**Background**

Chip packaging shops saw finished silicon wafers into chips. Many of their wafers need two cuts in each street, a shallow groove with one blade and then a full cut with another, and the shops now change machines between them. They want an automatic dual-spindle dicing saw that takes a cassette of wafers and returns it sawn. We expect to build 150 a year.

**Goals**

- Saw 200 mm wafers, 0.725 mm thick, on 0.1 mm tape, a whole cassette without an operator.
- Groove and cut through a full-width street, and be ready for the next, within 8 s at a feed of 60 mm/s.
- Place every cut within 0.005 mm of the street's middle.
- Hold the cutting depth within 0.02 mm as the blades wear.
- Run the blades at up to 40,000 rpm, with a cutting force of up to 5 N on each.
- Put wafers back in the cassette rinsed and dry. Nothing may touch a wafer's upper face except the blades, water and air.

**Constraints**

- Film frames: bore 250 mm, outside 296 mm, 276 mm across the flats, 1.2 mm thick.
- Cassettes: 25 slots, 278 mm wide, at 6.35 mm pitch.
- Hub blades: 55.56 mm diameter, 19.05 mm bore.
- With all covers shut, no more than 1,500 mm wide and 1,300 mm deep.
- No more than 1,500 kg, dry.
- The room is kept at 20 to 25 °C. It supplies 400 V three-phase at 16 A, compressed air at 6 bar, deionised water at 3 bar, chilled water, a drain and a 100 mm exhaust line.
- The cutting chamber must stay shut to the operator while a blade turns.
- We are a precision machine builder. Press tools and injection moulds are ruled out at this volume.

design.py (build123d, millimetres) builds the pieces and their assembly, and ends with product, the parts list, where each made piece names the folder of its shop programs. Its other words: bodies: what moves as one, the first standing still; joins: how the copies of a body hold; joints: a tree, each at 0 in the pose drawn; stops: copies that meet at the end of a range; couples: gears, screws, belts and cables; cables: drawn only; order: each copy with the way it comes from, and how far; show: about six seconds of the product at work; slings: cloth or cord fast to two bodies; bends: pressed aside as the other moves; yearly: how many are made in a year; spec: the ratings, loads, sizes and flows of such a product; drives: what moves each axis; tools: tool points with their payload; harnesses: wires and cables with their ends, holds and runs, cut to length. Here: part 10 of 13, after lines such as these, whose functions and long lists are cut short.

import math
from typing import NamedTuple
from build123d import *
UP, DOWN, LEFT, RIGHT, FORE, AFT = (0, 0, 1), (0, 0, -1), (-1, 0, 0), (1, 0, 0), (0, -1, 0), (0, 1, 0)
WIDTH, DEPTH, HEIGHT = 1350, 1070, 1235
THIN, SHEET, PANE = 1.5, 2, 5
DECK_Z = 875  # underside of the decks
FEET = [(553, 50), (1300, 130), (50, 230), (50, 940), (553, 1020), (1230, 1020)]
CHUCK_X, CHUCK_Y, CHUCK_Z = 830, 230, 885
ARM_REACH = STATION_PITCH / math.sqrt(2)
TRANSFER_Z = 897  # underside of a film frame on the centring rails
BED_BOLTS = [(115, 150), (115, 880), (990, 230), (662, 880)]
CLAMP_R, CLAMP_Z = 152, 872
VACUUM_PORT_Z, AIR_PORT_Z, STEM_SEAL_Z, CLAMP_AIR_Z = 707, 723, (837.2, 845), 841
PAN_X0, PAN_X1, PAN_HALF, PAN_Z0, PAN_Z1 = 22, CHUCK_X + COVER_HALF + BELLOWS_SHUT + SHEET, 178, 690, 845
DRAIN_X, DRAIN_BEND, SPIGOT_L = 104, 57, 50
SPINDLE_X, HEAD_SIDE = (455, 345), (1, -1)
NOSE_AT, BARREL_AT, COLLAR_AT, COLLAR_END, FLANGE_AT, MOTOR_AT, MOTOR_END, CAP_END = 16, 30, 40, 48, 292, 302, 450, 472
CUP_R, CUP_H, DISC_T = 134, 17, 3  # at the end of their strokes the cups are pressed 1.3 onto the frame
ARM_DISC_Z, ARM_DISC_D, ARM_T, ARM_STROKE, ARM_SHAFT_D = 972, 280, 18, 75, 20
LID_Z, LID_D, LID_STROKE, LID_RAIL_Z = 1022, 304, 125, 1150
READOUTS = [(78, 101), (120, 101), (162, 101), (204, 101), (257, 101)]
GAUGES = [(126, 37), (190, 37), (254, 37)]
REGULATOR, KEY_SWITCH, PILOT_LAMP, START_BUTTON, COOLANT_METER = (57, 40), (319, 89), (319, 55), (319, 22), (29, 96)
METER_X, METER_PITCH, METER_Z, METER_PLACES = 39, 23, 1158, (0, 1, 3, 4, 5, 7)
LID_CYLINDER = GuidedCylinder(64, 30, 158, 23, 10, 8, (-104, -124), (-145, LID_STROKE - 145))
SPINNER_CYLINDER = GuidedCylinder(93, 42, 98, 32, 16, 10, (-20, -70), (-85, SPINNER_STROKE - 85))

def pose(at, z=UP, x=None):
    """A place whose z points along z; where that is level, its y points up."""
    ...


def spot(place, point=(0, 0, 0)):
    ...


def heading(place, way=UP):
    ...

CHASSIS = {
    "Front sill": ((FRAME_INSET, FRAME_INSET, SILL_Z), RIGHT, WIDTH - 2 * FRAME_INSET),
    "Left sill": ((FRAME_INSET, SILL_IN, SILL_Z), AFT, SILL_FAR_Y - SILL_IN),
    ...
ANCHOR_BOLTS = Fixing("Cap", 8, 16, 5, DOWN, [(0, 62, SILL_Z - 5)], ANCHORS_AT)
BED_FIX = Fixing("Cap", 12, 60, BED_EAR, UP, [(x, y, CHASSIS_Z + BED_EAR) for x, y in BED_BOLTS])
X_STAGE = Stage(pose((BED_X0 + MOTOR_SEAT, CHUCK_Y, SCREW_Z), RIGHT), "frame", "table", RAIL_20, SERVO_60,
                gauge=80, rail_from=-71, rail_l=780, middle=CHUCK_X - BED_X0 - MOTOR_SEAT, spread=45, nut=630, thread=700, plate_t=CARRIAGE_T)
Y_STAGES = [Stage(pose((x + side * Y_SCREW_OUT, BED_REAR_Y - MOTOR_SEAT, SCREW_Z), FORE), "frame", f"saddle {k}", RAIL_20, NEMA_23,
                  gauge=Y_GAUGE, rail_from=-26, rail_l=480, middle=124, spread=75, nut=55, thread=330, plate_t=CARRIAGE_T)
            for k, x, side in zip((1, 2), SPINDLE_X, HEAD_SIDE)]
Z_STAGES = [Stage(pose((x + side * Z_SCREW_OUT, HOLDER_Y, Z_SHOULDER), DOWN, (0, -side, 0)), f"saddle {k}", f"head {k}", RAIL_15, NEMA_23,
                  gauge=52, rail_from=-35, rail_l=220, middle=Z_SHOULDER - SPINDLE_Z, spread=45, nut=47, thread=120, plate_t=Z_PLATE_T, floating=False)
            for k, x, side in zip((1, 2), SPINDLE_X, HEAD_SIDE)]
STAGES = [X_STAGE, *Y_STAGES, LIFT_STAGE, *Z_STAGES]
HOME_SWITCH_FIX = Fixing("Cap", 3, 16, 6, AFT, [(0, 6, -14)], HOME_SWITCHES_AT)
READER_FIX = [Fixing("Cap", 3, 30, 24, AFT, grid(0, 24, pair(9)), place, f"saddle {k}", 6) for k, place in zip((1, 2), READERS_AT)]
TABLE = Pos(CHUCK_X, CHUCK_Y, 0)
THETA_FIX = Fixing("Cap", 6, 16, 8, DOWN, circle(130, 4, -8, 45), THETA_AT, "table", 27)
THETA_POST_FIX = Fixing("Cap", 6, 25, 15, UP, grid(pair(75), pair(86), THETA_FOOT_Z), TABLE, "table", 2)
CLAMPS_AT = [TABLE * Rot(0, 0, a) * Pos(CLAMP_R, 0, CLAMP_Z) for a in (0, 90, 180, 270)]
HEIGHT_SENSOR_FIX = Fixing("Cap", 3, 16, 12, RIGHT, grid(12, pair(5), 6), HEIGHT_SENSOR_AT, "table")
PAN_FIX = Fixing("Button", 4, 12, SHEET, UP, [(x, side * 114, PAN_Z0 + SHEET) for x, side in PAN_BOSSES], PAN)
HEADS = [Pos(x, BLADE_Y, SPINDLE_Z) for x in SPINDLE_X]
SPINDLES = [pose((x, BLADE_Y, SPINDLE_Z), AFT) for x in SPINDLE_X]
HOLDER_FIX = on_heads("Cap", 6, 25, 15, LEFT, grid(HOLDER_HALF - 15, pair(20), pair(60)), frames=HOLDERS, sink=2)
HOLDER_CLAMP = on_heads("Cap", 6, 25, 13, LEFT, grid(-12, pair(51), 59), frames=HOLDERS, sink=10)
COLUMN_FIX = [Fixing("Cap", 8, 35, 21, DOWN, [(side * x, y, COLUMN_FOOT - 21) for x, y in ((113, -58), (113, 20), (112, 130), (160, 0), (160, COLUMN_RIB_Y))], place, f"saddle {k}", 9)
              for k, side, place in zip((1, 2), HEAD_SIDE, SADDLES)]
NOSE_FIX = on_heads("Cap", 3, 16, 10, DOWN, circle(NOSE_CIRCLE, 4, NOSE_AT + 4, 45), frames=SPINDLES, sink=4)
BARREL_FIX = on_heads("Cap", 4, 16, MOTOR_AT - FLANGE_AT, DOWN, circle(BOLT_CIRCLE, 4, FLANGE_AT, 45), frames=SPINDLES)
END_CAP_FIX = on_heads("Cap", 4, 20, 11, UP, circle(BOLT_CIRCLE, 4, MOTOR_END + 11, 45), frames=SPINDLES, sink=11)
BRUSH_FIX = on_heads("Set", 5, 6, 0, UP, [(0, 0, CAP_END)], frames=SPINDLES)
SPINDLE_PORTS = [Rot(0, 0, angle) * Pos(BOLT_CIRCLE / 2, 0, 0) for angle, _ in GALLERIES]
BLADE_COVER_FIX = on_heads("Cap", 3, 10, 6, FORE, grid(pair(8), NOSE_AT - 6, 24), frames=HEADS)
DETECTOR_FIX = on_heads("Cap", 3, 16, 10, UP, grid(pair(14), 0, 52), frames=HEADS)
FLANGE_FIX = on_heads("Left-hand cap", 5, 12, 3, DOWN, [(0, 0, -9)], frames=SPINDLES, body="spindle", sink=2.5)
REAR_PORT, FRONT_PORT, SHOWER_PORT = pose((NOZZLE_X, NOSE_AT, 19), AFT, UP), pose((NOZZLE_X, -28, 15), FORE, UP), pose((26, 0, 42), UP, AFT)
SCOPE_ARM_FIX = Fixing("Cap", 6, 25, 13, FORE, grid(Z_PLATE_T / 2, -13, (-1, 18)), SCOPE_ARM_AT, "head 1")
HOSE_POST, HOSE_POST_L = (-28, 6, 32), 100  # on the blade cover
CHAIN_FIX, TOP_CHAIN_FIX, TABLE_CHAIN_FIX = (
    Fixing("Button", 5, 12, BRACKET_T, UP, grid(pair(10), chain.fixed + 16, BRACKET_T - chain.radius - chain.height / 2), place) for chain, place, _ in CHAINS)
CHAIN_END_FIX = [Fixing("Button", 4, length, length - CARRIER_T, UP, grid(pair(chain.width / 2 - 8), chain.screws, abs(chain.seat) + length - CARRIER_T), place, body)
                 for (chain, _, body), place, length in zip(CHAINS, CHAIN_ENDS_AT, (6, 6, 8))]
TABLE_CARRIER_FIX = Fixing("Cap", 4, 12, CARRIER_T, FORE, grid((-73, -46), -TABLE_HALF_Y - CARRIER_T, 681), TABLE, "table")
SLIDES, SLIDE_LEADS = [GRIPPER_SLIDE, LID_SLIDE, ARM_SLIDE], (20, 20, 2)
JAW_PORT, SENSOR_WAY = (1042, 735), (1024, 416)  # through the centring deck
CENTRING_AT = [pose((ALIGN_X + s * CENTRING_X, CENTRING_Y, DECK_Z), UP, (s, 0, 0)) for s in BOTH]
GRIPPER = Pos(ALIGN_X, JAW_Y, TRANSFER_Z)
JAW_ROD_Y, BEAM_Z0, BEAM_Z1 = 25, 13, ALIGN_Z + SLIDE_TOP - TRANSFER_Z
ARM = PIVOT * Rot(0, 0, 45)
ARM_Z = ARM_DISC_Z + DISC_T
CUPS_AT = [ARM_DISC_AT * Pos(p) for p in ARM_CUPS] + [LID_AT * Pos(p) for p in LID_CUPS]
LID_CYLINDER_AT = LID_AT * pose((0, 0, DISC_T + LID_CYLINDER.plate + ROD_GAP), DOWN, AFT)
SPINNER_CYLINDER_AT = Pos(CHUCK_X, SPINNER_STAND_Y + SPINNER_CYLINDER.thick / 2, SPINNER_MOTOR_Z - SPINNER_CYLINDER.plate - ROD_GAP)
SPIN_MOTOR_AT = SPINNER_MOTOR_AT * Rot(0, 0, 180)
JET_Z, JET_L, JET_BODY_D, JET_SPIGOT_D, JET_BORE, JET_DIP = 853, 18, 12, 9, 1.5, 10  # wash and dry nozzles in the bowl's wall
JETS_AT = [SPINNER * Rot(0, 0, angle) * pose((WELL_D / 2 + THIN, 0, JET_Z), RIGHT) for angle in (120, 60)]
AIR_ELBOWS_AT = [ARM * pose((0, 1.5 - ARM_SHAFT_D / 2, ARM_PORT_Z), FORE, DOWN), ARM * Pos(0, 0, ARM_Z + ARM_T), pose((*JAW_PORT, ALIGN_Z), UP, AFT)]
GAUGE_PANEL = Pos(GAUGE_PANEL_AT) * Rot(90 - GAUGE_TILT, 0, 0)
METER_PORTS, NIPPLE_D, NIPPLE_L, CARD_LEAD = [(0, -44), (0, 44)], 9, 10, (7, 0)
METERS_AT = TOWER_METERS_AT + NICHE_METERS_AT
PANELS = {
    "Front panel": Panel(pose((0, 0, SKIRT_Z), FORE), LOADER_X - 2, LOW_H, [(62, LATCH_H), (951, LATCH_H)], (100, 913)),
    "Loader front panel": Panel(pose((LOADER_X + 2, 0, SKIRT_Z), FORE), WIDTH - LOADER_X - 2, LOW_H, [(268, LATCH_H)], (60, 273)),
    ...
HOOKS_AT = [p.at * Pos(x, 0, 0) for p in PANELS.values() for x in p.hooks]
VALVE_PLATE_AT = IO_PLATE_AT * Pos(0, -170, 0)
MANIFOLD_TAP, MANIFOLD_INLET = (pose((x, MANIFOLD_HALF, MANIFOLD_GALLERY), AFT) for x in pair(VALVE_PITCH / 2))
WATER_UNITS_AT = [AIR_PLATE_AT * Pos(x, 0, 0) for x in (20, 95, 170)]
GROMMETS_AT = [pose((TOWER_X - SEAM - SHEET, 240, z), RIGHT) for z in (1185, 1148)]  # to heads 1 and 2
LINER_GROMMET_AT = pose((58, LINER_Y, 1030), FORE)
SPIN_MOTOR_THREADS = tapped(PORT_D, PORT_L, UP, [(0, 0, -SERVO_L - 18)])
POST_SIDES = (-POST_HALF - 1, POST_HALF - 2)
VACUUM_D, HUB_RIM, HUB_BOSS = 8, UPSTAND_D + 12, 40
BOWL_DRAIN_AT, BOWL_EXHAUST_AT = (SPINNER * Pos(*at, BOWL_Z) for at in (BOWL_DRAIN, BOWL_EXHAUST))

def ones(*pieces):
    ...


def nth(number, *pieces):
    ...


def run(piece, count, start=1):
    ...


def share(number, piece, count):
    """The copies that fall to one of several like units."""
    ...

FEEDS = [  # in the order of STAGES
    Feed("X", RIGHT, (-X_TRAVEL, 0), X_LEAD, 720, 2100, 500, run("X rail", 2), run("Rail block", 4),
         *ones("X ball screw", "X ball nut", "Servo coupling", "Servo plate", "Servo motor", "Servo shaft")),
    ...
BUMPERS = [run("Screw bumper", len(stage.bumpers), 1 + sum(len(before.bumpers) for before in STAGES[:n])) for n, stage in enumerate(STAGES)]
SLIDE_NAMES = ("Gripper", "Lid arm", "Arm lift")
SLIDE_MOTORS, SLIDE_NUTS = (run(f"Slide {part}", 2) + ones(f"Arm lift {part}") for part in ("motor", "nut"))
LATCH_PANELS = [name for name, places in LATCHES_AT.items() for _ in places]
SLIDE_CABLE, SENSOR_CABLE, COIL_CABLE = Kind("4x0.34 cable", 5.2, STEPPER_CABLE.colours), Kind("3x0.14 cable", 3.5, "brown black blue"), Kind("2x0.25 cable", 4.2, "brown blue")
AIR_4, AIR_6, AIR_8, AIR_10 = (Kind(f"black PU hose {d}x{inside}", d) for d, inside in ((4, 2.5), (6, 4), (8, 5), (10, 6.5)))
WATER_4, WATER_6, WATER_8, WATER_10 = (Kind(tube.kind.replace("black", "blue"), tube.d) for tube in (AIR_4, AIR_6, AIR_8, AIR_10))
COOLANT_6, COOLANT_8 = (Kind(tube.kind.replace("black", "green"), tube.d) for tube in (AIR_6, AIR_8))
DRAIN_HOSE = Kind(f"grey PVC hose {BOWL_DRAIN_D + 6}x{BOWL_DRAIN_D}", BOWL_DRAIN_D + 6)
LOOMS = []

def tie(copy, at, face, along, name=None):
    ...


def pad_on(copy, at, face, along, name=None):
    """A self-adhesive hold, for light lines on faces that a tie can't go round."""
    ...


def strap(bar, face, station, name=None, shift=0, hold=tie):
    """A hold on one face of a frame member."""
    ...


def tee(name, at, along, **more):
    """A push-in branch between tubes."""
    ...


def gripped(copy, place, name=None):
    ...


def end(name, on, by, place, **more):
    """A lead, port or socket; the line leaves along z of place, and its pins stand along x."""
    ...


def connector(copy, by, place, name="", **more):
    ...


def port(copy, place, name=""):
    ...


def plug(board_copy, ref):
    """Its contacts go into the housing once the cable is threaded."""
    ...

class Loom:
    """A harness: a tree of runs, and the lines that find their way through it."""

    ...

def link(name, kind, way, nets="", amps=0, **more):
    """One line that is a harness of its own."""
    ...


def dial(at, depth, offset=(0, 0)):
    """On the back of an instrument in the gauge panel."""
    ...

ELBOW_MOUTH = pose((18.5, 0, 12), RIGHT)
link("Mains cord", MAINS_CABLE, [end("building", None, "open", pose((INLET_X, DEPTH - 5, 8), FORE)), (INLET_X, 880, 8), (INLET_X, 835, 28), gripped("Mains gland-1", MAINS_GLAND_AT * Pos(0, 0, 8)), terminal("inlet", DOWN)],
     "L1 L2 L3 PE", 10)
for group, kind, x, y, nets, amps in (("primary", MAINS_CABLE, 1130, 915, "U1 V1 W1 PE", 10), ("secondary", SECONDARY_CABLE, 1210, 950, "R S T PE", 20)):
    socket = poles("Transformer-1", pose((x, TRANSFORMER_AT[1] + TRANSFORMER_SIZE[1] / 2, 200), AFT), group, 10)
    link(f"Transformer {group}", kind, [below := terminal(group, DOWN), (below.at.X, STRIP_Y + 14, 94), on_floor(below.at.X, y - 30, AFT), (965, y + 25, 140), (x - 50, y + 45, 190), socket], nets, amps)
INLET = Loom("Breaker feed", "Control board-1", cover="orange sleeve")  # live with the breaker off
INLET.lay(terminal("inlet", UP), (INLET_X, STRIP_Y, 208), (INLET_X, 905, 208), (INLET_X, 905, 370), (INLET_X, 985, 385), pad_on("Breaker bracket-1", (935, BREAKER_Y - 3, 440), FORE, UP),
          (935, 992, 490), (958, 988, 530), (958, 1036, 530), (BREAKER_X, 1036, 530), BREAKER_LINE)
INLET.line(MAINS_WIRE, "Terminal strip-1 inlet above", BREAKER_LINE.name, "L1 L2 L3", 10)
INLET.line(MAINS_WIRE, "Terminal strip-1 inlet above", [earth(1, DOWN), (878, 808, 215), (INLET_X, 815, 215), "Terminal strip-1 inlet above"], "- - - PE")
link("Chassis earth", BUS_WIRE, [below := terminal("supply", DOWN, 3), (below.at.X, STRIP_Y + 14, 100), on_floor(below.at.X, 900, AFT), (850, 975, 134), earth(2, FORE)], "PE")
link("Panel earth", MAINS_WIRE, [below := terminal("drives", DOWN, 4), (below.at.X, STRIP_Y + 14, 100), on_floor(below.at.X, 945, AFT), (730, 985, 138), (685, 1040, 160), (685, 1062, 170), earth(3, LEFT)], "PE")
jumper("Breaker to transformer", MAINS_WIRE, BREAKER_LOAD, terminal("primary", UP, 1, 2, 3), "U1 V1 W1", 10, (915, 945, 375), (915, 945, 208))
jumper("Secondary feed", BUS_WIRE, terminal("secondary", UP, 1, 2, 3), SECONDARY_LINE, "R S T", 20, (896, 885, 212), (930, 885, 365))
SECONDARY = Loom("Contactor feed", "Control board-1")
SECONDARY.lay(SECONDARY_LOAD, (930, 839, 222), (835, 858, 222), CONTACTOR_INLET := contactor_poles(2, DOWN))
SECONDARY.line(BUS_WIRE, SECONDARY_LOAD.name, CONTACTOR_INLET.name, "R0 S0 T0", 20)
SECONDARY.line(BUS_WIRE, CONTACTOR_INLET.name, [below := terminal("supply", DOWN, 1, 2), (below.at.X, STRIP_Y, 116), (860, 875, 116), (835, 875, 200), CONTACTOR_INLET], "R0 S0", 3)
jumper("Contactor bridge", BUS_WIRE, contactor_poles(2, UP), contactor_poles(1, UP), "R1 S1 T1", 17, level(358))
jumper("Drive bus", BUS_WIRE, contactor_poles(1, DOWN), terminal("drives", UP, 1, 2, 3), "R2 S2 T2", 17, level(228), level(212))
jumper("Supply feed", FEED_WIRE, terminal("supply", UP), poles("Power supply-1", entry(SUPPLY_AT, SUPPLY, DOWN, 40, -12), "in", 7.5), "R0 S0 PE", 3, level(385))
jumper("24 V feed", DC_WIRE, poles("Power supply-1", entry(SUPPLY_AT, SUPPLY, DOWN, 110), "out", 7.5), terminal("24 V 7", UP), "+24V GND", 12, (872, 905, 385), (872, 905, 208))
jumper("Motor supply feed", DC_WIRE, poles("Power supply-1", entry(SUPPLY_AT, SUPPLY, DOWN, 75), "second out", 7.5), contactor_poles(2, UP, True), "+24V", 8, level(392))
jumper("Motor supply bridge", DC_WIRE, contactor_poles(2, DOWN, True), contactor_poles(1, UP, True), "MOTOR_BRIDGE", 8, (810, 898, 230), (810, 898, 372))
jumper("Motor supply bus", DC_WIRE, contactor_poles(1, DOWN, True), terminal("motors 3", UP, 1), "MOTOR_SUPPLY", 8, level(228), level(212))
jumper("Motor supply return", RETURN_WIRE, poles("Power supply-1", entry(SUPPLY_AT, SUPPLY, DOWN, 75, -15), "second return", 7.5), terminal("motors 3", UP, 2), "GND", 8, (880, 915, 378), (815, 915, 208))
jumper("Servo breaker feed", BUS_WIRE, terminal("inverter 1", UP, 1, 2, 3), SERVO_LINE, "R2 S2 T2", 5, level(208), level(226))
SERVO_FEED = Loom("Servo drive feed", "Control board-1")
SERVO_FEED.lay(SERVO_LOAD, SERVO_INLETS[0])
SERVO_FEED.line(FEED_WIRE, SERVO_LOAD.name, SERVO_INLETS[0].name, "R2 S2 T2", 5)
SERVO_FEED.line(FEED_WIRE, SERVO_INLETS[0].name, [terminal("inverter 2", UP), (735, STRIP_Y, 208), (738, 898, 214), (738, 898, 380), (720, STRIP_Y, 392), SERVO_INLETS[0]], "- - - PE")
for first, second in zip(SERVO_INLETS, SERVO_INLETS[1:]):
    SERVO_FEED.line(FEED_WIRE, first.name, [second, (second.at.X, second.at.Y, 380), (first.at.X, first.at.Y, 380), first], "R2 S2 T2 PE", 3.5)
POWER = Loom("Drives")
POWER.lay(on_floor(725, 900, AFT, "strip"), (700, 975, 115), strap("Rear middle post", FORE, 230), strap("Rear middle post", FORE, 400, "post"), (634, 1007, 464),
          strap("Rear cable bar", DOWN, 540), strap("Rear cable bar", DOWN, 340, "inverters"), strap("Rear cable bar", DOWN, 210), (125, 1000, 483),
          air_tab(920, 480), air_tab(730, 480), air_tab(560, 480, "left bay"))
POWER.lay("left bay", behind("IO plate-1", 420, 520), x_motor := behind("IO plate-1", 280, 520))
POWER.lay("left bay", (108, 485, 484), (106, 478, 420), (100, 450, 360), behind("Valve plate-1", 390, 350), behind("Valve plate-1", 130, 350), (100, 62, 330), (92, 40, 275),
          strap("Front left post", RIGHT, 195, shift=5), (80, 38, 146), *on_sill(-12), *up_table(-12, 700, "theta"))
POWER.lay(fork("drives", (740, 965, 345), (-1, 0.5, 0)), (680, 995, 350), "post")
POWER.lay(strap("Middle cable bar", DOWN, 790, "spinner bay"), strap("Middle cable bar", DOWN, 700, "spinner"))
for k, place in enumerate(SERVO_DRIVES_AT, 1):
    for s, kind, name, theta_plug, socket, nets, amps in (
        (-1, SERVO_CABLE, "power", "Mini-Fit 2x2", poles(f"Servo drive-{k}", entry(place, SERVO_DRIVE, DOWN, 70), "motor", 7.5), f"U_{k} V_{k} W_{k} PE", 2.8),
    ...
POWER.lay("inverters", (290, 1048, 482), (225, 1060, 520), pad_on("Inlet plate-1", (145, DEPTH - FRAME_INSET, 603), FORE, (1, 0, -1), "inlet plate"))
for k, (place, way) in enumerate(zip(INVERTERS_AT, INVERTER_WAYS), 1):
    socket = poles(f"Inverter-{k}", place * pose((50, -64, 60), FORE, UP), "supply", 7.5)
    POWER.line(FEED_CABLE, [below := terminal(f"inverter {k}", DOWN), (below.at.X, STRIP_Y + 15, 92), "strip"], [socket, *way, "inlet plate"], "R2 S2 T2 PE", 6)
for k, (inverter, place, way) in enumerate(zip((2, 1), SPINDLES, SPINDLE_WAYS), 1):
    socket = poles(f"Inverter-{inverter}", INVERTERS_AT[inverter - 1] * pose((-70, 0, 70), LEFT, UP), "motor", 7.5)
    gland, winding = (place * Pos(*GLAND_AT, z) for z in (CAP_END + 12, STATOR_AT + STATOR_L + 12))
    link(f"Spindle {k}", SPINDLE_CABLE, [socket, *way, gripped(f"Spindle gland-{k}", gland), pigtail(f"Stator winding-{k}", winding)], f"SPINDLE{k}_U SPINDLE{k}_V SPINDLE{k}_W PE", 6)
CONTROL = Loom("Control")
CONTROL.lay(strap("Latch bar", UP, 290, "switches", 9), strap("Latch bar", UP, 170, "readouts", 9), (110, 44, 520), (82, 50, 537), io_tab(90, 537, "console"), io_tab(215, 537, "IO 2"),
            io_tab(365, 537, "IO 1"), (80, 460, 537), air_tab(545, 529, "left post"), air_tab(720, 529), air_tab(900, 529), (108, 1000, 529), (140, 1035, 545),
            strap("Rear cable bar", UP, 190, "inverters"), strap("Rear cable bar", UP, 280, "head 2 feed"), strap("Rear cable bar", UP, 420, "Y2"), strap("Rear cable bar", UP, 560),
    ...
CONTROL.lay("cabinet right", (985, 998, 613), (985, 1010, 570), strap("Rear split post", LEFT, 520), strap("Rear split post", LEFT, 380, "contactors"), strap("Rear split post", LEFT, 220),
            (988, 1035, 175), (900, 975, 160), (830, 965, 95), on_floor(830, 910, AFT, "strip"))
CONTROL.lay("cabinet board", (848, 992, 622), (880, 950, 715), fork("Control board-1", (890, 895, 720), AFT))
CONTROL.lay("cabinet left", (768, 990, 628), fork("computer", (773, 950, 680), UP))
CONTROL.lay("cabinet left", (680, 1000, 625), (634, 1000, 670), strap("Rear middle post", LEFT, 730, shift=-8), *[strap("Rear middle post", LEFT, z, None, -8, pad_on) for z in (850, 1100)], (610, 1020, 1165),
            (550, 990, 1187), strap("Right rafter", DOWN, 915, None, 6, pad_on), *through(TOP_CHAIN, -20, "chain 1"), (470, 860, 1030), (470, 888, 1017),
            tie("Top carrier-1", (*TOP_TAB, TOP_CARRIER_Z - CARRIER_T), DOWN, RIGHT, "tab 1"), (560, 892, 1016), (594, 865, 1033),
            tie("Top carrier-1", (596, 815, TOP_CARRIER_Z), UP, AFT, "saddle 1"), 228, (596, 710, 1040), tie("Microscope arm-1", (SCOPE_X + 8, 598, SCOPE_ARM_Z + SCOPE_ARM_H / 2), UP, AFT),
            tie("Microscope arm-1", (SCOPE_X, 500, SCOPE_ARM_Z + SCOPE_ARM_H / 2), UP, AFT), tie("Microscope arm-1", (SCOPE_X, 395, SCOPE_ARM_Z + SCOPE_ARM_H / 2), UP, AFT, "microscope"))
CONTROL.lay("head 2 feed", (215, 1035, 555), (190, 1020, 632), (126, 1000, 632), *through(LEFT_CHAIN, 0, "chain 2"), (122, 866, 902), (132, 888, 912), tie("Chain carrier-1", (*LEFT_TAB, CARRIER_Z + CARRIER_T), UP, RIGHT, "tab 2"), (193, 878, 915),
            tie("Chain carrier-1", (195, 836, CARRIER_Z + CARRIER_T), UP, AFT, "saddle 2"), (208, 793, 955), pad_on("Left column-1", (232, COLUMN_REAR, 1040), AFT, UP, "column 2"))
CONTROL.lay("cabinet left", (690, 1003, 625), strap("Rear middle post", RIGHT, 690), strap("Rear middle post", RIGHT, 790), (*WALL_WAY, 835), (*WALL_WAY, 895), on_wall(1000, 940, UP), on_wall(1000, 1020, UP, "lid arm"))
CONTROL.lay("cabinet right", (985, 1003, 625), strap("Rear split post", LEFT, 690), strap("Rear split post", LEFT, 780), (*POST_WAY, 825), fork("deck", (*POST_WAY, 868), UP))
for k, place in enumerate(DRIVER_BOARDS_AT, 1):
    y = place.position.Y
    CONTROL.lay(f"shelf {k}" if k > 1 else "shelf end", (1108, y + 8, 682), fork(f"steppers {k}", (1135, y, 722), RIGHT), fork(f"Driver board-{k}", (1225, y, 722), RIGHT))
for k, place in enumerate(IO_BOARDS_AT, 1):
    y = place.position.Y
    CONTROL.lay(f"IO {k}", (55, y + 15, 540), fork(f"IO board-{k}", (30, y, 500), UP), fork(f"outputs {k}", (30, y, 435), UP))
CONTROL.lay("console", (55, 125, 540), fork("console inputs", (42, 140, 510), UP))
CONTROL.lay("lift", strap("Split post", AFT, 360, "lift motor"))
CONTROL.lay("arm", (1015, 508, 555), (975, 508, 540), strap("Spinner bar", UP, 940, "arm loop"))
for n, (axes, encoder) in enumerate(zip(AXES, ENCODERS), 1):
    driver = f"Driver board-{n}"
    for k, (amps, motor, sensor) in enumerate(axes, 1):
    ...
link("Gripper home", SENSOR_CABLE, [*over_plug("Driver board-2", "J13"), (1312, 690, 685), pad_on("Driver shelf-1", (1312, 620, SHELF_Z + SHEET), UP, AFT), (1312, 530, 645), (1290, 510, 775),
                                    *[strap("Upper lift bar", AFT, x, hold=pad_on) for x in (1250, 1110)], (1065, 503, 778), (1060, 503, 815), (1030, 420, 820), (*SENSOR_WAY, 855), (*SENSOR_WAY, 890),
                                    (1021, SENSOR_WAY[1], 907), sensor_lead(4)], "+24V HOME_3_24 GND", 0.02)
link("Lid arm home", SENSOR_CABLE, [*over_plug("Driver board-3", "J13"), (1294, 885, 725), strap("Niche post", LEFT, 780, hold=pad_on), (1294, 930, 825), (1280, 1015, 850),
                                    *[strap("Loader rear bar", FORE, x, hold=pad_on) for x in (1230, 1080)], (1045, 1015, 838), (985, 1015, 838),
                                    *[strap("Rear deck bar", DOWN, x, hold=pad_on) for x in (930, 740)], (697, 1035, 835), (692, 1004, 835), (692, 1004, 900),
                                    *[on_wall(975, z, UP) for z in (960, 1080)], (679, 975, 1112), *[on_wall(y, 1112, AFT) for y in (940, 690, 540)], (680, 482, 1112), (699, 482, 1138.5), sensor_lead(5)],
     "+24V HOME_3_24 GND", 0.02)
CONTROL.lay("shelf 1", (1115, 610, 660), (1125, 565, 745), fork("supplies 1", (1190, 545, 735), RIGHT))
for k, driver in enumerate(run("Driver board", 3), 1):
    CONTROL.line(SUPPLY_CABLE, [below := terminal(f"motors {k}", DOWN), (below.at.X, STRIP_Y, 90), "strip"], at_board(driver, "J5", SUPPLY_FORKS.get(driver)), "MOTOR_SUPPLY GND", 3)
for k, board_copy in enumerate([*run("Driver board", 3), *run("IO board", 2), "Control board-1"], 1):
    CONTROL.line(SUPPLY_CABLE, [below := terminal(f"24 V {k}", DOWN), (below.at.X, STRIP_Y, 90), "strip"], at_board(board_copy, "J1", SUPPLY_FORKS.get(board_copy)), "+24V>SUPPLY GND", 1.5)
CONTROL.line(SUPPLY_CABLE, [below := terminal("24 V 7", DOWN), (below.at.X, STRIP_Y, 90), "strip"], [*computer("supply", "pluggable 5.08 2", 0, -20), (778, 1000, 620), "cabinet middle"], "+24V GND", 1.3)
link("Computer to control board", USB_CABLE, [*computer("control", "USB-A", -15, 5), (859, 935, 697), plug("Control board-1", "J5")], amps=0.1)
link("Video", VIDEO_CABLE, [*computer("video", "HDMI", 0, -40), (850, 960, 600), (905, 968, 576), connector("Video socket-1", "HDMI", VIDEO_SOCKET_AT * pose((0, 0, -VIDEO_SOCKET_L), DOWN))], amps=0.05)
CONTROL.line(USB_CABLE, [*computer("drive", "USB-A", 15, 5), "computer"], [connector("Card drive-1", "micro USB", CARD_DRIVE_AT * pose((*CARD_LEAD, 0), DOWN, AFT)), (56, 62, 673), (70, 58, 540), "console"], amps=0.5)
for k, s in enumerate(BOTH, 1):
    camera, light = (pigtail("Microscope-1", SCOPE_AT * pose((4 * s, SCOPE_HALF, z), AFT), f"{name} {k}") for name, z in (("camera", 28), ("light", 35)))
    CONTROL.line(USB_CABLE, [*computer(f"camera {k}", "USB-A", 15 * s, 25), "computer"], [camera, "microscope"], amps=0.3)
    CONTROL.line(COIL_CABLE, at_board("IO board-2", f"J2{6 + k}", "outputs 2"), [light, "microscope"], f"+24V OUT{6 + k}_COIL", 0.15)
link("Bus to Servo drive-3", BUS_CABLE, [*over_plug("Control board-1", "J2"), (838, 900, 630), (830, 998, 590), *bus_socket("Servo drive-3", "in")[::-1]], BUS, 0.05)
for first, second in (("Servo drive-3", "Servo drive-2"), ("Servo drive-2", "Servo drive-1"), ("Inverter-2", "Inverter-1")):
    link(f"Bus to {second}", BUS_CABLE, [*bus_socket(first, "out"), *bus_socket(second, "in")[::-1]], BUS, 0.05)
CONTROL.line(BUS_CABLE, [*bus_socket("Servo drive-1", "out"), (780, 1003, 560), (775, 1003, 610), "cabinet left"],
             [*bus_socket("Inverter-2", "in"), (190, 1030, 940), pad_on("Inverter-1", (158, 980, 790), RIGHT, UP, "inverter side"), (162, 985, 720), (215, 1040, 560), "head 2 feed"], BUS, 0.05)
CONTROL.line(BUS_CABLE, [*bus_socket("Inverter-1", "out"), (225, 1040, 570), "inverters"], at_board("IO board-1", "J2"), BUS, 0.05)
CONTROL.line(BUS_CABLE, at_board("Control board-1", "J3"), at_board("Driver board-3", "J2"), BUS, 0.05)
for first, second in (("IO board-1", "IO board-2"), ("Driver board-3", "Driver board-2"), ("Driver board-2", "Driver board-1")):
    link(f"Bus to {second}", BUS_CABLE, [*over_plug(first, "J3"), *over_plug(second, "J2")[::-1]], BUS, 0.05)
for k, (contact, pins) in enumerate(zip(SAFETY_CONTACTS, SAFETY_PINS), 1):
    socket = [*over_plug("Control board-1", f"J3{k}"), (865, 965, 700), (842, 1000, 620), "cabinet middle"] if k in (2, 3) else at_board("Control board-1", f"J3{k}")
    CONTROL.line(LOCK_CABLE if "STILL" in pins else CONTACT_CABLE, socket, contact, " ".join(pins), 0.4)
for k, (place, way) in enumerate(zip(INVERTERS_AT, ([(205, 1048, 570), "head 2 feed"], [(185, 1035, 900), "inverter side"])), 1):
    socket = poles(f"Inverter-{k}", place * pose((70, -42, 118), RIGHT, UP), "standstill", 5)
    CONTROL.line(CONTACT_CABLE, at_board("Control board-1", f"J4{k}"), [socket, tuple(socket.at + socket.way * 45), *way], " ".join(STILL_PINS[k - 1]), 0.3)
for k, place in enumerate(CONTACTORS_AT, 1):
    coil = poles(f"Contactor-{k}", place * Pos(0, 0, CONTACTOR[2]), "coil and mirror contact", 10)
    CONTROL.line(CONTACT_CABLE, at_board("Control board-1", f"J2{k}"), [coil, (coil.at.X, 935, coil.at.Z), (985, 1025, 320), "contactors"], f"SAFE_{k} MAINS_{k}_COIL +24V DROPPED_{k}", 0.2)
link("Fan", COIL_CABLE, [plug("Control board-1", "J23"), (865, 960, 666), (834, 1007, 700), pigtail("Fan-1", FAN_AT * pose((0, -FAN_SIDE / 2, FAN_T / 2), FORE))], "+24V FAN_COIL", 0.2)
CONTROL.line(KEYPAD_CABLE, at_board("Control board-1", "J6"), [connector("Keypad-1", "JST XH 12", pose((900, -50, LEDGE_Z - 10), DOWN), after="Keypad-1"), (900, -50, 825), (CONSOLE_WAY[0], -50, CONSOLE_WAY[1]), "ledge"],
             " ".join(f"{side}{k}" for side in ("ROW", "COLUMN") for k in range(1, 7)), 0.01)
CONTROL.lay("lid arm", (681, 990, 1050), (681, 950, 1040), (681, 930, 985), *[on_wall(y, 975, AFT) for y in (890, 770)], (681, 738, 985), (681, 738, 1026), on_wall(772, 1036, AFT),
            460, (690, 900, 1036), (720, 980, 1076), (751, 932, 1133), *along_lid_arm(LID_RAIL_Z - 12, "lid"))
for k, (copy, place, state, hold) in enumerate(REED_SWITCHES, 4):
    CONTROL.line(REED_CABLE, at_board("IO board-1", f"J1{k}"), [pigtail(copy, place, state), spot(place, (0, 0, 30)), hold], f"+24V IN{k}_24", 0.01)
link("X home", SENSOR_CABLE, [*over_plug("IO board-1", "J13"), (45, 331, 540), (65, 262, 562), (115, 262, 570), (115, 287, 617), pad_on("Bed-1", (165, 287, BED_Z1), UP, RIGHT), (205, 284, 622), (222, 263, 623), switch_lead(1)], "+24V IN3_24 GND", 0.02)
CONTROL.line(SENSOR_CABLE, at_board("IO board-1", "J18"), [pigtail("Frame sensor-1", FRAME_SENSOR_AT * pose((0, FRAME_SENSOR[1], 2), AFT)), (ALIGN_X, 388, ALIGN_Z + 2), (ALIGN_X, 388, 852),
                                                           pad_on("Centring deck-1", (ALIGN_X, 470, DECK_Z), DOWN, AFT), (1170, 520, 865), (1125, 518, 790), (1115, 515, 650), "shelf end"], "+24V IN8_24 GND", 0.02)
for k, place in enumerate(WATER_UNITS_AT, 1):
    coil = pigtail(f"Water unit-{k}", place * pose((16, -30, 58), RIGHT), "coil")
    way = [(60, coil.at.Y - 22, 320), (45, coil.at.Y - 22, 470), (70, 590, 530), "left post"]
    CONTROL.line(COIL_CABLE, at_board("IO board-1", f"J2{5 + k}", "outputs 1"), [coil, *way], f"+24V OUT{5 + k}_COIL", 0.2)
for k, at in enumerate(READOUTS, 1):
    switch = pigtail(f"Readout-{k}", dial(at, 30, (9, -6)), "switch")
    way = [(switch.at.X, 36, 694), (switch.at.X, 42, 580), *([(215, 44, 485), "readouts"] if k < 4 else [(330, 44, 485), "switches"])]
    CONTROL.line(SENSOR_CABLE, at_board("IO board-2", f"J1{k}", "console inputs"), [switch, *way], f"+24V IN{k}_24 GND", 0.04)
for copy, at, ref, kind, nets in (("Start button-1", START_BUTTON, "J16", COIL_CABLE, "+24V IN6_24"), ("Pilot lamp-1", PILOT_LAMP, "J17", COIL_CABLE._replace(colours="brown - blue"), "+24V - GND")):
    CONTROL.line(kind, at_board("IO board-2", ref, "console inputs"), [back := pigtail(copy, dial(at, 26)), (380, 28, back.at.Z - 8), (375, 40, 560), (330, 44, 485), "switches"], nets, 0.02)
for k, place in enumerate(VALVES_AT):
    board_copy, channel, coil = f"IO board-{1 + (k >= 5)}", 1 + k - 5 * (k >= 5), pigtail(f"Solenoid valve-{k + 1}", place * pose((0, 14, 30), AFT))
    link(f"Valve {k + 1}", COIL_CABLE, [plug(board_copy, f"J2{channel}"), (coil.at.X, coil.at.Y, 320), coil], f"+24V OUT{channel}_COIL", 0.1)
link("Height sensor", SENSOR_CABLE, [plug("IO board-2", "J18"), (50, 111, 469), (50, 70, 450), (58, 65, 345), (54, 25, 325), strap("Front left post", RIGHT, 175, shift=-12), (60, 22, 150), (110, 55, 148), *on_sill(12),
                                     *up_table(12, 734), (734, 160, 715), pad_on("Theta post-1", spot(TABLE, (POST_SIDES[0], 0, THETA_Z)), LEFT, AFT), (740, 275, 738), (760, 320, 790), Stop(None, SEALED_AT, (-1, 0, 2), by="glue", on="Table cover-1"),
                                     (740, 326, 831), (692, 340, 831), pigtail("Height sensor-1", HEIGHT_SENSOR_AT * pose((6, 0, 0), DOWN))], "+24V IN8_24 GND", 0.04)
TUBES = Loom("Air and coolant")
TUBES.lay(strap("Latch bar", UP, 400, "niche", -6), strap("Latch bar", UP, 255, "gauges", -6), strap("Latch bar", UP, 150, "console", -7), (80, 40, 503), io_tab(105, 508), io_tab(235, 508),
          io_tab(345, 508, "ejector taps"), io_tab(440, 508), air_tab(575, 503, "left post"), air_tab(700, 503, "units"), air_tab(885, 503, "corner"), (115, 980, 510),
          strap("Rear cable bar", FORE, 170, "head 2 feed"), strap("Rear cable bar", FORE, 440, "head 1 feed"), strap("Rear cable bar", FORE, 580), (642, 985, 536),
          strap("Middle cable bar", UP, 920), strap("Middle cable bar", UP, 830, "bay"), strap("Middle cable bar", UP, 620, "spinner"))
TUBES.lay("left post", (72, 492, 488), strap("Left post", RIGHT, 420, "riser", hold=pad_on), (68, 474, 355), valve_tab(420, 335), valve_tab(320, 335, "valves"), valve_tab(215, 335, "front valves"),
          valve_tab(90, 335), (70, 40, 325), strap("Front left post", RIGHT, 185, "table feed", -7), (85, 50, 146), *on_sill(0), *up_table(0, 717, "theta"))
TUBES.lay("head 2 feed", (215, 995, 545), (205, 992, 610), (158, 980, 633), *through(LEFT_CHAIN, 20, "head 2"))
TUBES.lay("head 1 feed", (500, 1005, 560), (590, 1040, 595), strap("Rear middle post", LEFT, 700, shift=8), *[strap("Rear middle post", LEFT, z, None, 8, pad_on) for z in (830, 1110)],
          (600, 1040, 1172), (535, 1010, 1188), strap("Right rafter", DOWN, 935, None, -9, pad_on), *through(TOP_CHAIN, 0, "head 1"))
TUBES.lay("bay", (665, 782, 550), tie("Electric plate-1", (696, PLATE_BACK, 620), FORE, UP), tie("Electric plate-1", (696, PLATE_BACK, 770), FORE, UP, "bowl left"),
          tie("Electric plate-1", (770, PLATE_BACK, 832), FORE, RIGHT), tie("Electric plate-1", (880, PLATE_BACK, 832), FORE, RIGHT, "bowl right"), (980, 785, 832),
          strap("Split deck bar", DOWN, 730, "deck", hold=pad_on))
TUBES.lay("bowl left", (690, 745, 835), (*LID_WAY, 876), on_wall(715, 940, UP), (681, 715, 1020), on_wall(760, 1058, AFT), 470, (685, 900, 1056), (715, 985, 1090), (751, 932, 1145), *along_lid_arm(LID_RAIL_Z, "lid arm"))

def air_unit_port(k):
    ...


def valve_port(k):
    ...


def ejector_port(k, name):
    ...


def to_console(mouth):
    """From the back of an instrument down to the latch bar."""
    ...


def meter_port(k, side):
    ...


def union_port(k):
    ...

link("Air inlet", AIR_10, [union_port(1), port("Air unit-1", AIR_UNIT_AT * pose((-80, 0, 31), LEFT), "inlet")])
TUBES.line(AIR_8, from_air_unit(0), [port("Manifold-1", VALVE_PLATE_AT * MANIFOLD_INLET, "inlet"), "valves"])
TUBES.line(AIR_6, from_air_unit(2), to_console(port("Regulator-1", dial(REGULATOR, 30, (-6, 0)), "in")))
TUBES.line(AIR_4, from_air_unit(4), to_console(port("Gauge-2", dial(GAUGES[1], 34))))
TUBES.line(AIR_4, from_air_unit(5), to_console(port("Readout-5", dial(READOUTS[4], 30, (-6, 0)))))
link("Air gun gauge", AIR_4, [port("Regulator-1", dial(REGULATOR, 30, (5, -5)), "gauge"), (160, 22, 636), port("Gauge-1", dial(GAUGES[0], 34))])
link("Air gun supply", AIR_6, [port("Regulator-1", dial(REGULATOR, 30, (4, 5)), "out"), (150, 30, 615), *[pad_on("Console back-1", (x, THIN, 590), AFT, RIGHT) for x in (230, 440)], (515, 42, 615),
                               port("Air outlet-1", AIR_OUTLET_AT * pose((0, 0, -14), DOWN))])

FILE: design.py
TUBES.line(WATER_4, [port("Water unit-2", WATER_UNITS_AT[1] * pose((20, 55, 22), RIGHT), "gauge"), (90, 625, 450), "left post"], to_console(port("Gauge-3", dial(GAUGES[2], 34))))

# Valves 1 to 4 blow the ejectors of lid, turning arm, spinner and chuck
THETA_PORTS = [[port("Theta post-1", TABLE * pose((POST_SIDES[0], 0, z), LEFT), name), (716, 205, z - 2), (717, 140, 683), "theta"] for name, z in (("vacuum", VACUUM_PORT_Z), ("air", AIR_PORT_Z))]
LID_TOP = LID_Z + DISC_T
VACUUM_WAYS = (
    [tee("lid cross", (CHUCK_X, 655, LID_TOP + 5), RIGHT, body="lid"), tie("Spinner lid-1", (865, 655, LID_TOP), UP, RIGHT), 340, (935, 630, 1055), (900, 575, 1110), (835, 635, 1148), "lid arm"],
    [port("Tube elbow-7", AIR_ELBOWS_AT[0] * ELBOW_MOUTH), 215, (1024, 398, 750), (1020, 430, 722), (1011, 462, 745), strap("Split post", FORE, 802, shift=-7), (996, 470, 838),
     *[strap("Split deck bar", LEFT, y, hold=pad_on) for y in (530, 640)], (996, 690, 838), "deck"],
    [port("Spin motor-1", SPIN_MOTOR_AT * pose(SPIN_MOTOR_THREADS[0]["from"], DOWN), "vacuum"), 330, (815, 575, 475), (750, 560, 455), (688, 555, 535), "spinner"],
    THETA_PORTS[0],
)
for k, way in enumerate(VACUUM_WAYS, 1):
    link(f"Ejector {k}", AIR_4, [valve_port(k), ejector_port(k, "air")])
    suction = ejector_port(k, "vacuum")
    TUBES.line(AIR_4, [suction, *([(70, suction.at.Y + 10, 362), (60, 478, 358), "riser"] if k < 4 else ["valves"])], way)
    TUBES.line(AIR_4, [ejector_port(k, "tap"), "ejector taps"], to_console(port(f"Readout-{k}", dial(READOUTS[k - 1], 30, (-6, 0)))))
ARM_CUP_TUBES = Loom("Arm cups")
ARM_CUP_TUBES.lay(port("Tube elbow-8", AIR_ELBOWS_AT[1] * ELBOW_MOUTH), tie("Turning arm-1", spot(ARM, (85, 0, ARM_Z + ARM_T)), UP, heading(ARM, RIGHT)),
                  tee("arm cross", spot(ARM, (ARM_REACH - 20, 0, ARM_Z + ARM_T + 4)), heading(ARM, RIGHT), body="turning arm"))
ARM_CUP_TUBES.line(AIR_4, "Tube elbow-8", "arm cross")
for k, place in enumerate(CUPS_AT, 1):
    loom, cross = (ARM_CUP_TUBES, "arm cross") if k <= 4 else (TUBES, "lid cross")
    barb = port(f"Suction cup-{k}", place * Pos(0, 0, DISC_T + 7))
    inward = (loom.stops[cross].at - barb.at).normalized()
    loom.line(AIR_4, cross, [barb, tuple(barb.at + inward * 15 + Vector(0, 0, 17)), cross])

# Valves 5 to 11: drying air, spinner up, lid down, jaw, centring rails, spinner down and frame clamps.
# The rod side of the lid's cylinder is always under air, so that the lid rises when the power fails.
JET_PORTS = [port(f"Spinner nozzle-{k}", place * Pos(0, 0, JET_L)) for k, place in enumerate(JETS_AT, 1)]
TUBES.line(AIR_6, [valve_port(5), "valves"], [JET_PORTS[1], (932, 765, 835), "bowl right"])
for feed, z in (([valve_port(6), "valves"], -85), ([valve_port(10), (72, 162, 326), "front valves"], -20)):
    mouth = port("Spinner cylinder-1", SPINNER_CYLINDER_AT * pose((-SPINNER_CYLINDER.width / 2, 0, z), LEFT), "cap" if z < -50 else "rod")
    TUBES.line(AIR_4, feed, [mouth, (700, 540, mouth.at.Z - 10), "spinner"])
for feed, z in (([valve_port(7), (72, 258, 328), "valves"], -140), ([port("Manifold-1", VALVE_PLATE_AT * MANIFOLD_TAP, "tap"), "valves"], -35)):
    TUBES.line(AIR_4, feed, [port("Lid cylinder-1", LID_CYLINDER_AT * pose((LID_CYLINDER.width / 2, 0, z), RIGHT), "cap" if z < -50 else "rod"), "lid arm"])
TUBES.line(AIR_4, [valve_port(8), (72, 235, 326), "valves"], [port("Centring deck-1", pose((*JAW_PORT, DECK_Z), DOWN)), (1038, 715, 835), (1022, 695, 835), "deck"])
link("Jaw", AIR_4, [port("Tube elbow-9", AIR_ELBOWS_AT[2] * ELBOW_MOUTH), 370, (1040, 790, 920), (1037, 750, 943), tie("Gripper link-1", (1036, 485, TRANSFER_Z + BEAM_Z1 + 6), UP, AFT),
                    tie("Gripper link-1", (1036, 430, TRANSFER_Z + BEAM_Z1 + 6), UP, AFT), (1070, 385, 942), port("Jaw cylinder-1", GRIPPER * pose((-15, 30, 42), LEFT))])
TUBES.line(AIR_4, [valve_port(9), "front valves"], [tee("centring tee", (1060, 650, 845), RIGHT), (1025, 670, 838), "deck"])
for k, place in enumerate(CENTRING_AT, 1):
    mouth = port(f"Centring slide-{k}", Pos(place.position) * pose((0, 45, -15), AFT))
    TUBES.line(AIR_4, "centring tee", [mouth, (mouth.at.X - 10 * k * k, 630, 855), "centring tee"])
TUBES.line(AIR_4, [valve_port(11), (64, 70, 335), (58, 36, 305), "table feed"], THETA_PORTS[1])
for k, place in enumerate(CLAMPS_AT, 1):
    hub = place * pose((HUB_RIM / 2 - CLAMP_R, 0, CLAMP_AIR_Z - CLAMP_Z), RIGHT)
    link(f"Clamp {k}", AIR_4, [port("Theta hub-1", hub), spot(place, (-44, -20, -30)), spot(place, (-30, -44, -20)), port(f"Clamp actuator-{k}", place * pose((-12, -15, -10), FORE))], after="@clamps")
TUBES.line(WATER_6, [port("Water unit-3", WATER_UNITS_AT[2] * pose((0, 72, 22), AFT), "out"), (88, 625, 485), "units"], [JET_PORTS[0], (722, 762, 835), "bowl left"])

# Bearing air and coolant of the spindles; the coolant passes a flowmeter on its way to each, and the indicator on its way back
TUBES.line(COOLANT_8, [union_port(3), (78, 960, 525), "corner"], [tee("coolant feed", (479, 32, 570), UP), (455, 30, 505), "niche"])
TUBES.lay(tee("coolant return", (110, 30, 600), UP), (150, 24, 545), (195, 26, 515), "console")
TUBES.line(COOLANT_6, "coolant return", [port("Coolant meter-1", dial(COOLANT_METER, 20, (0, -25)), "in"), "coolant return"])
TUBES.line(COOLANT_8, to_console(port("Coolant meter-1", dial(COOLANT_METER, 20, (0, 25)), "out")), [union_port(4), (68, 965, 545), "corner"])
for k, place in enumerate(SPINDLES, 1):
    ways = []
    for copy, at in zip(share(k, "Spindle fitting", 3), SPINDLE_PORTS):
        mouth, carrier = port(copy, place * at * Pos(0, 0, CAP_END + 19)), TUBES.stops[f"head {k}"].at
        gap = (mouth.at - carrier).length
        ways.append([mouth, round(1.4 * gap + 100), *[tuple(mouth.at + (carrier - mouth.at) * part + Vector(0, gap / 3 + 45, 0)) for part in (0.1, 0.9)], f"head {k}"])
    supply = air_unit_port(2 * k - 1)
    TUBES.line(AIR_6, [supply, (supply.at.X - 12, 785, 455), (88, 830, 497), "corner"], ways[0])
    TUBES.line(COOLANT_6, "coolant feed", [meter_port(6 + k, 0), "coolant feed"])
    TUBES.line(COOLANT_6, to_console(meter_port(6 + k, 1)), ways[1])
    TUBES.line(COOLANT_6, ways[2], "coolant return")

# Deionised water: a regulator and valve for each head, and three flowmeters in the tower for its nozzles
for name, place in (("Drain", BOWL_DRAIN_AT), ("Exhaust", BOWL_EXHAUST_AT)):
    spigot = port(f"{name} spigot-1", place * pose((0, 0, -SPIGOT_L), DOWN))
    x = spigot.at.X
    link(f"Spinner {name.lower()}", DRAIN_HOSE, [spigot, 1000, (x, 675, 200), (x, 705, 55), (x, 810, 18), end("building", None, "open", pose((x, DEPTH - 5, 18), FORE))])
WATER = Loom("Water inlet")
WATER.lay(union_port(2), *[tee(f"tee {k}", (96, place.position.Y + 60, 190), AFT) for k, place in enumerate(WATER_UNITS_AT[:2], 1)])
WATER.line(WATER_10, "Inlet union-2", "tee 1")
WATER.line(WATER_10, "tee 1", "tee 2")
for k, place in enumerate(WATER_UNITS_AT, 1):
    WATER.line(WATER_8, f"tee {min(k, 2)}", [port(f"Water unit-{k}", place * pose((0, -72, 22), FORE), "in"), (96, place.position.Y + 15, 215), f"tee {min(k, 2)}"])
CUTTING = Loom("Cutting water")
CUTTING.lay(strap("Left post", RIGHT, 690, "post"), strap("Left post", RIGHT, 950), (58, 455, 1022), spot(LINER_GROMMET_AT),
            tie("Chamber liner-1", (PAN_X0 + 2 * SHEET, 320, 1050), RIGHT, AFT, "tower"))

for k, (head, grommet) in enumerate(zip(HEADS, GROMMETS_AT), 1):
    meters, unit = ((4, 5, 6), (1, 2, 3))[k - 1], port(f"Water unit-{k}", WATER_UNITS_AT[k - 1] * pose((0, 72, 22), AFT), "out")
    branch = tee(f"branch {k}", (METERS_AT[meters[1] - 1].position.X, 160, METER_Z + METER_PORTS[0][1]), AFT)
    CUTTING.line(WATER_8, [unit, (70, unit.at.Y - 40, 500), (64, 520, 590), "post"], [branch, (branch.at.X - 20, 205, 1105), "tower"])
    post = tie(f"Hose post-{k}", spot(head * Pos(HOSE_POST), (3, 0, HOSE_POST_L - 8)), RIGHT, UP, f"head {k}")
    CUTTING.lay(gripped(f"Grommet-{k}", grommet * Pos(0, 0, 1), f"grommet {k}"), (320, 215)[k - 1], (post.at.X - 25, 295, grommet.position.Z - 15), post)
    rises = ([(20, 24, 72)], [(14, 36, 80)], [(20, -32, 72)])
    for meter, elbow, at, rise in zip(meters, share(k, "Tube elbow", 3), (REAR_PORT, SHOWER_PORT, FRONT_PORT), rises):
        CUTTING.line(WATER_4, branch.name, [meter_port(meter, 0), branch])
        swings = [150] * (at is FRONT_PORT)
        top = meter_port(meter, 1)
        CUTTING.line(WATER_4, [top, (top.at.X + 10, 190, 1195), f"grommet {k}"], [port(elbow, head * at * ELBOW_MOUTH), *swings, *[spot(head, point) for point in rise], post])
    CUTTING.line(SENSOR_CABLE, [plug("IO board-1", f"J1{k}"), (50, 373 - 14 * k, 469), (50, 400, 530), (58, 480, 590), "post"],
                 [connector(f"Breakage detector-{k}", "M5 3", head * Pos(-5, 6, 52)), post], f"+24V IN{k}_24 GND", 0.04)
    CUTTING.lay(f"grommet {k}", (180, 240, grommet.position.Z), (60, 260, 1060), "tower")
HARNESSES = [loom.harness() for loom in LOOMS]


# ---------------------------------------------------------------- order of assembly


def put(way, travel, *copies):
    return [{"put": list(copies), "from": list(way), "travel": travel}]


def singly(way, travel, *copies):
    return [step for copy in copies for step in put(way, travel, copy)]


def led(copies, *path):
    return [{"put": list(copies), "path": [list(move) for move in path]}]


def aside(name, first, *steps):
    return [{"group": name, "steps": [{"put": list(first)}, *sum(steps, [])]}]


def fasten(*fixings):
    ways = lambda f: dict.fromkeys(tuple(heading(p)) for p in f.places)
    return [step for f in fixings for way in ways(f)
            for step in put(way, f.length + f.sink + 1, *[name for name, p in zip(f.names, f.places) if tuple(heading(p)) == way])]


def fasten_singly(*fixings, then=()):
    return [step for f in fixings for name, p in zip(f.names, f.places) for step in led([name], heading(p, (0, 0, f.length + f.sink + 1)), *then)]


def fit_motor(n):
    return put(heading(STAGES[n - 1].frame, DOWN), 32, FEEDS[n - 1].motor, FEEDS[n - 1].shaft) + fasten(STAGES[n - 1].motor_screws)


def fit_feed(n, motor=True):
    """Rails, blocks, the screw with its nut and supports, and the motor."""
    feed, stage = FEEDS[n - 1], STAGES[n - 1]
    out, far, near = (heading(stage.frame, way) for way in (AFT, UP, DOWN))
    floating = put(far, 30, *nth(n, "Floating support", "Floating bearing")) * (stage not in Z_STAGES)
    return sum([
        put(out, 40, *feed.rails), fasten(stage.rail_screws), singly(near, stage.rail_l + 40, *reversed(feed.blocks)),
        aside(f"{feed.name} drive", (feed.screw, feed.nut), put(far, stage.thread, f"Nut block-{n}"), fasten(stage.nut_screws),
              *[put(way, 80, bumper) for way, bumper in zip((near, far), BUMPERS[n - 1])],
              put(near, 60, *nth(n, "Fixed support", "Fixed support ring")), floating, put(near, 30, feed.coupling)),
        put(out, 80, f"@{feed.name} drive"), fasten(stage.support_screws),
        put(near, 20, feed.plate), fasten(stage.plate_screws), fit_motor(n) * motor,
    ], [])


def fit_slide(n):
    name, slide = SLIDE_NAMES[n - 1], SLIDES[n - 1]
    out, far = heading(slide.frame, AFT), heading(slide.frame)
    return sum([
        put(out, 30, f"{name} rail-1"), fasten(slide.rail_screws), put(far, slide.span, f"Slide block-{n}"),
        aside(f"{name} drive", [SLIDE_MOTORS[n - 1], f"{name} lead screw-1"], put(far, slide.span, f"Slide motor bracket-{n}"), fasten(slide.motor_screws),
              singly(far, slide.span, SLIDE_NUTS[n - 1], f"Slide carriage-{n}"), fasten(slide.nut_screws), singly(far, 60, *nth(n, "Slide end bracket", "Slide bush"))),
        put(out, 60, f"@{name} drive"), fasten(slide.foot_screws, slide.block_screws), put(far, 60, f"Home sensor-{n + 3}"),
    ], [])


def fit_head(k, side):
    i, inward, stage = k - 1, (-HEAD_SIDE[k - 1], 0, 0), Z_STAGES[k - 1]
    seals, elbows = share(k, "Jacket seal", 4), share(k, "Tube elbow", 3)
    return sum([
        aside(f"stator {k}", [f"Spindle stator-{k}"], [{"put": [f"Stator winding-{k}"], "in_place": "wound"}]),
        aside(f"cooled stator {k}", [f"Cooling jacket-{k}"], put(FORE, 100, f"@stator {k}"), put(FORE, 10, seals[2]), put(AFT, 10, seals[3])),
        aside(f"spindle motor {k}", [f"Motor housing-{k}"], put(FORE, 130, f"@cooled stator {k}")),
        aside(f"thrust cap {k}", [f"Thrust cap-{k}"], put(AFT, 10, f"Nose seal-{k}")),
        aside(f"end cap {k}", [f"Spindle end cap-{k}"], put(FORE, 10, *share(k, "Gallery seal", 3)), put(AFT, 10, f"Spindle gland-{k}", *share(k, "Spindle fitting", 3))),
        aside(f"rotor {k}", [f"Spindle rotor-{k}"], put(AFT, 50, f"Rotor sleeve-{k}")), aside(f"balanced shaft {k}", [f"Spindle shaft-{k}"], put(AFT, 70, f"@rotor {k}")),
        aside(f"air spindle {k}", [f"Spindle barrel-{k}"], put(FORE, 100, f"Front air bush-{k}"), singly(AFT, 90, *share(k, "Rear air bush", 2)), put(FORE, 430, f"@balanced shaft {k}"),
              put(FORE, 60, f"@thrust cap {k}"), fasten(NOSE_FIX[i]), singly(AFT, 150, *seals[:2]), put(AFT, 160, f"@spindle motor {k}"), fasten(BARREL_FIX[i]),
              put(AFT, 20, f"@end cap {k}"), fasten(END_CAP_FIX[i]), singly(AFT, 30, *nth(k, "Earthing brush", "Brush spring")), fasten(BRUSH_FIX[i])),
        aside(f"head {k}", [f"{side} saddle-1"], put(UP, 10, f"{side} column-1"), fasten(COLUMN_FIX[i]), put(inward, 20, f"Z stop pin-{k}"), put((HEAD_SIDE[i], 0, 0), 30, f"Home sensor-{k + 1}"),
              put(DOWN, 10, f"Scale reader-{k}"), fasten(READER_FIX[i]), fit_feed(k + 4), put(inward, 30, f"{side} Z plate-1"), fasten(stage.block_screws, stage.nut_block_screws),
              put(inward, 30, f"Spindle holder-{k}"), fasten(HOLDER_FIX[i]), put(AFT, 450, f"@air spindle {k}"), fasten(HOLDER_CLAMP[i]),
              (put(FORE, 30, "Microscope arm-1") + fasten(SCOPE_ARM_FIX)) * (k == 1)),
        led([f"@head {k}"], (0, 0, 7), (0, 700, 0)), fasten_singly(Y_STAGES[i].block_screws, Y_STAGES[i].nut_block_screws),
        aside(f"shutter {k}", [f"Shutter-{k}"], put(FORE, 10, f"Barrel wiper-{k}")), put(FORE, 80, f"@shutter {k}"), put(FORE, 15, *share(k, "Shutter pin", 4)),
        aside(f"blade guard {k}", [f"Blade cover-{k}"], put(DOWN, 20, f"Rear nozzle-{k}"), put(RIGHT, 10, f"Dowel pin-{k}"), put(AFT, 10, elbows[0]), put(UP, 15, elbows[1], f"Hose post-{k}")),
        aside(f"nozzle {k}", [f"Nozzle arm-{k}"], put(DOWN, 20, f"Front nozzle-{k}"), put(FORE, 20, f"Nozzle handle-{k}"), put(FORE, 40, elbows[2])),
        put(FORE, 60, f"@blade guard {k}"), fasten(BLADE_COVER_FIX[i]), put(FORE, 40, f"Blade flange-{k}"), fasten(FLANGE_FIX[i]),
        singly(FORE, 40, *nth(k, "Blade", "Blade nut")), put(UP, 30, f"Breakage detector-{k}"), fasten(DETECTOR_FIX[i]),
        led([f"@nozzle {k}"], (8, 0, 0), (0, -50, 0)), singly(RIGHT, 20, *nth(k, "Wave washer", "Nozzle pivot screw")),
    ], [])


def hang_panel(name):
    out, latches = heading(PANELS[name].at), [f"Panel latch-{k}" for k, owner in enumerate(LATCH_PANELS, 1) if owner == name]
    return led(["@rear panel" if name == "Rear panel" else f"{name}-1"], *[(0, 0, 3.5)] * bool(PANELS[name].hooks), [60 * c for c in out]) + put(out, 30, *latches)


DIAL_WAY, DIAL_BACK = heading(GAUGE_PANEL), heading(GAUGE_PANEL, DOWN)
ROUND_CONTROLS = ("Regulator", "Key switch", "Pilot lamp", "Start button")
ORDER = sum([
    # Chassis and bed
    aside("chassis", ["Front sill-1"], singly(UP, 70, *ones(*list(CHASSIS)[1:])), put(UP, 70, *run("Foot boss", len(FEET)), *run("Bed boss", len(BED_BOLTS))),
          put(DOWN, 30, *run("Panel hook", len(HOOKS_AT))), put(UP, 20, "Earth stud-2"), put(DOWN, 60, *run("Levelling foot", len(FEET))), put(DOWN, 20, *run("Anchor", 2)), fasten(ANCHOR_BOLTS)),
    [{"put": ["@chassis"]}], put(UP, 100, "Bed-1"), fasten(BED_FIX), put(UP, 20, *run("Scale tape", 2), *run("Home switch", 3)), fasten(HOME_SWITCH_FIX), fit_feed(1), fit_feed(2, motor=False), fit_feed(3, motor=False),
    # Table and chamber
    put(UP, 40, "X table-1"), fasten(X_STAGE.block_screws, X_STAGE.nut_block_screws),
    put(FORE, 120, "Table carrier-1"), fasten(TABLE_CARRIER_FIX), put(FORE, 80, "Table chain-1"), put(DOWN, 30, "Table chain bracket-1"), fasten(TABLE_CHAIN_FIX, CHAIN_END_FIX[2]),
    aside("pan", ["Water pan-1"], put(LEFT, 10, "Left pan wall-1"), put(RIGHT, 10, "Right pan wall-1"),
          put(UP, 160, *run("Coaming", 2)), put(UP, 160, "Pan end-1"), put(DOWN, 20, "Drain pipe-1")), put(UP, 100, "@pan"), fasten(PAN_FIX),
    aside("theta", ["Theta post-1"], put(UP, 120, *ones("Theta motor", "Theta rotor")), fasten(THETA_FIX)), put(UP, 160, "@theta"), fasten(THETA_POST_FIX),
    aside("table cover", ["Table cover-1"], put(UP, 10, *ones("Sensor bracket", "Cover upstand")), put(RIGHT, 10, "Height sensor-1"), fasten(HEIGHT_SENSOR_FIX)),
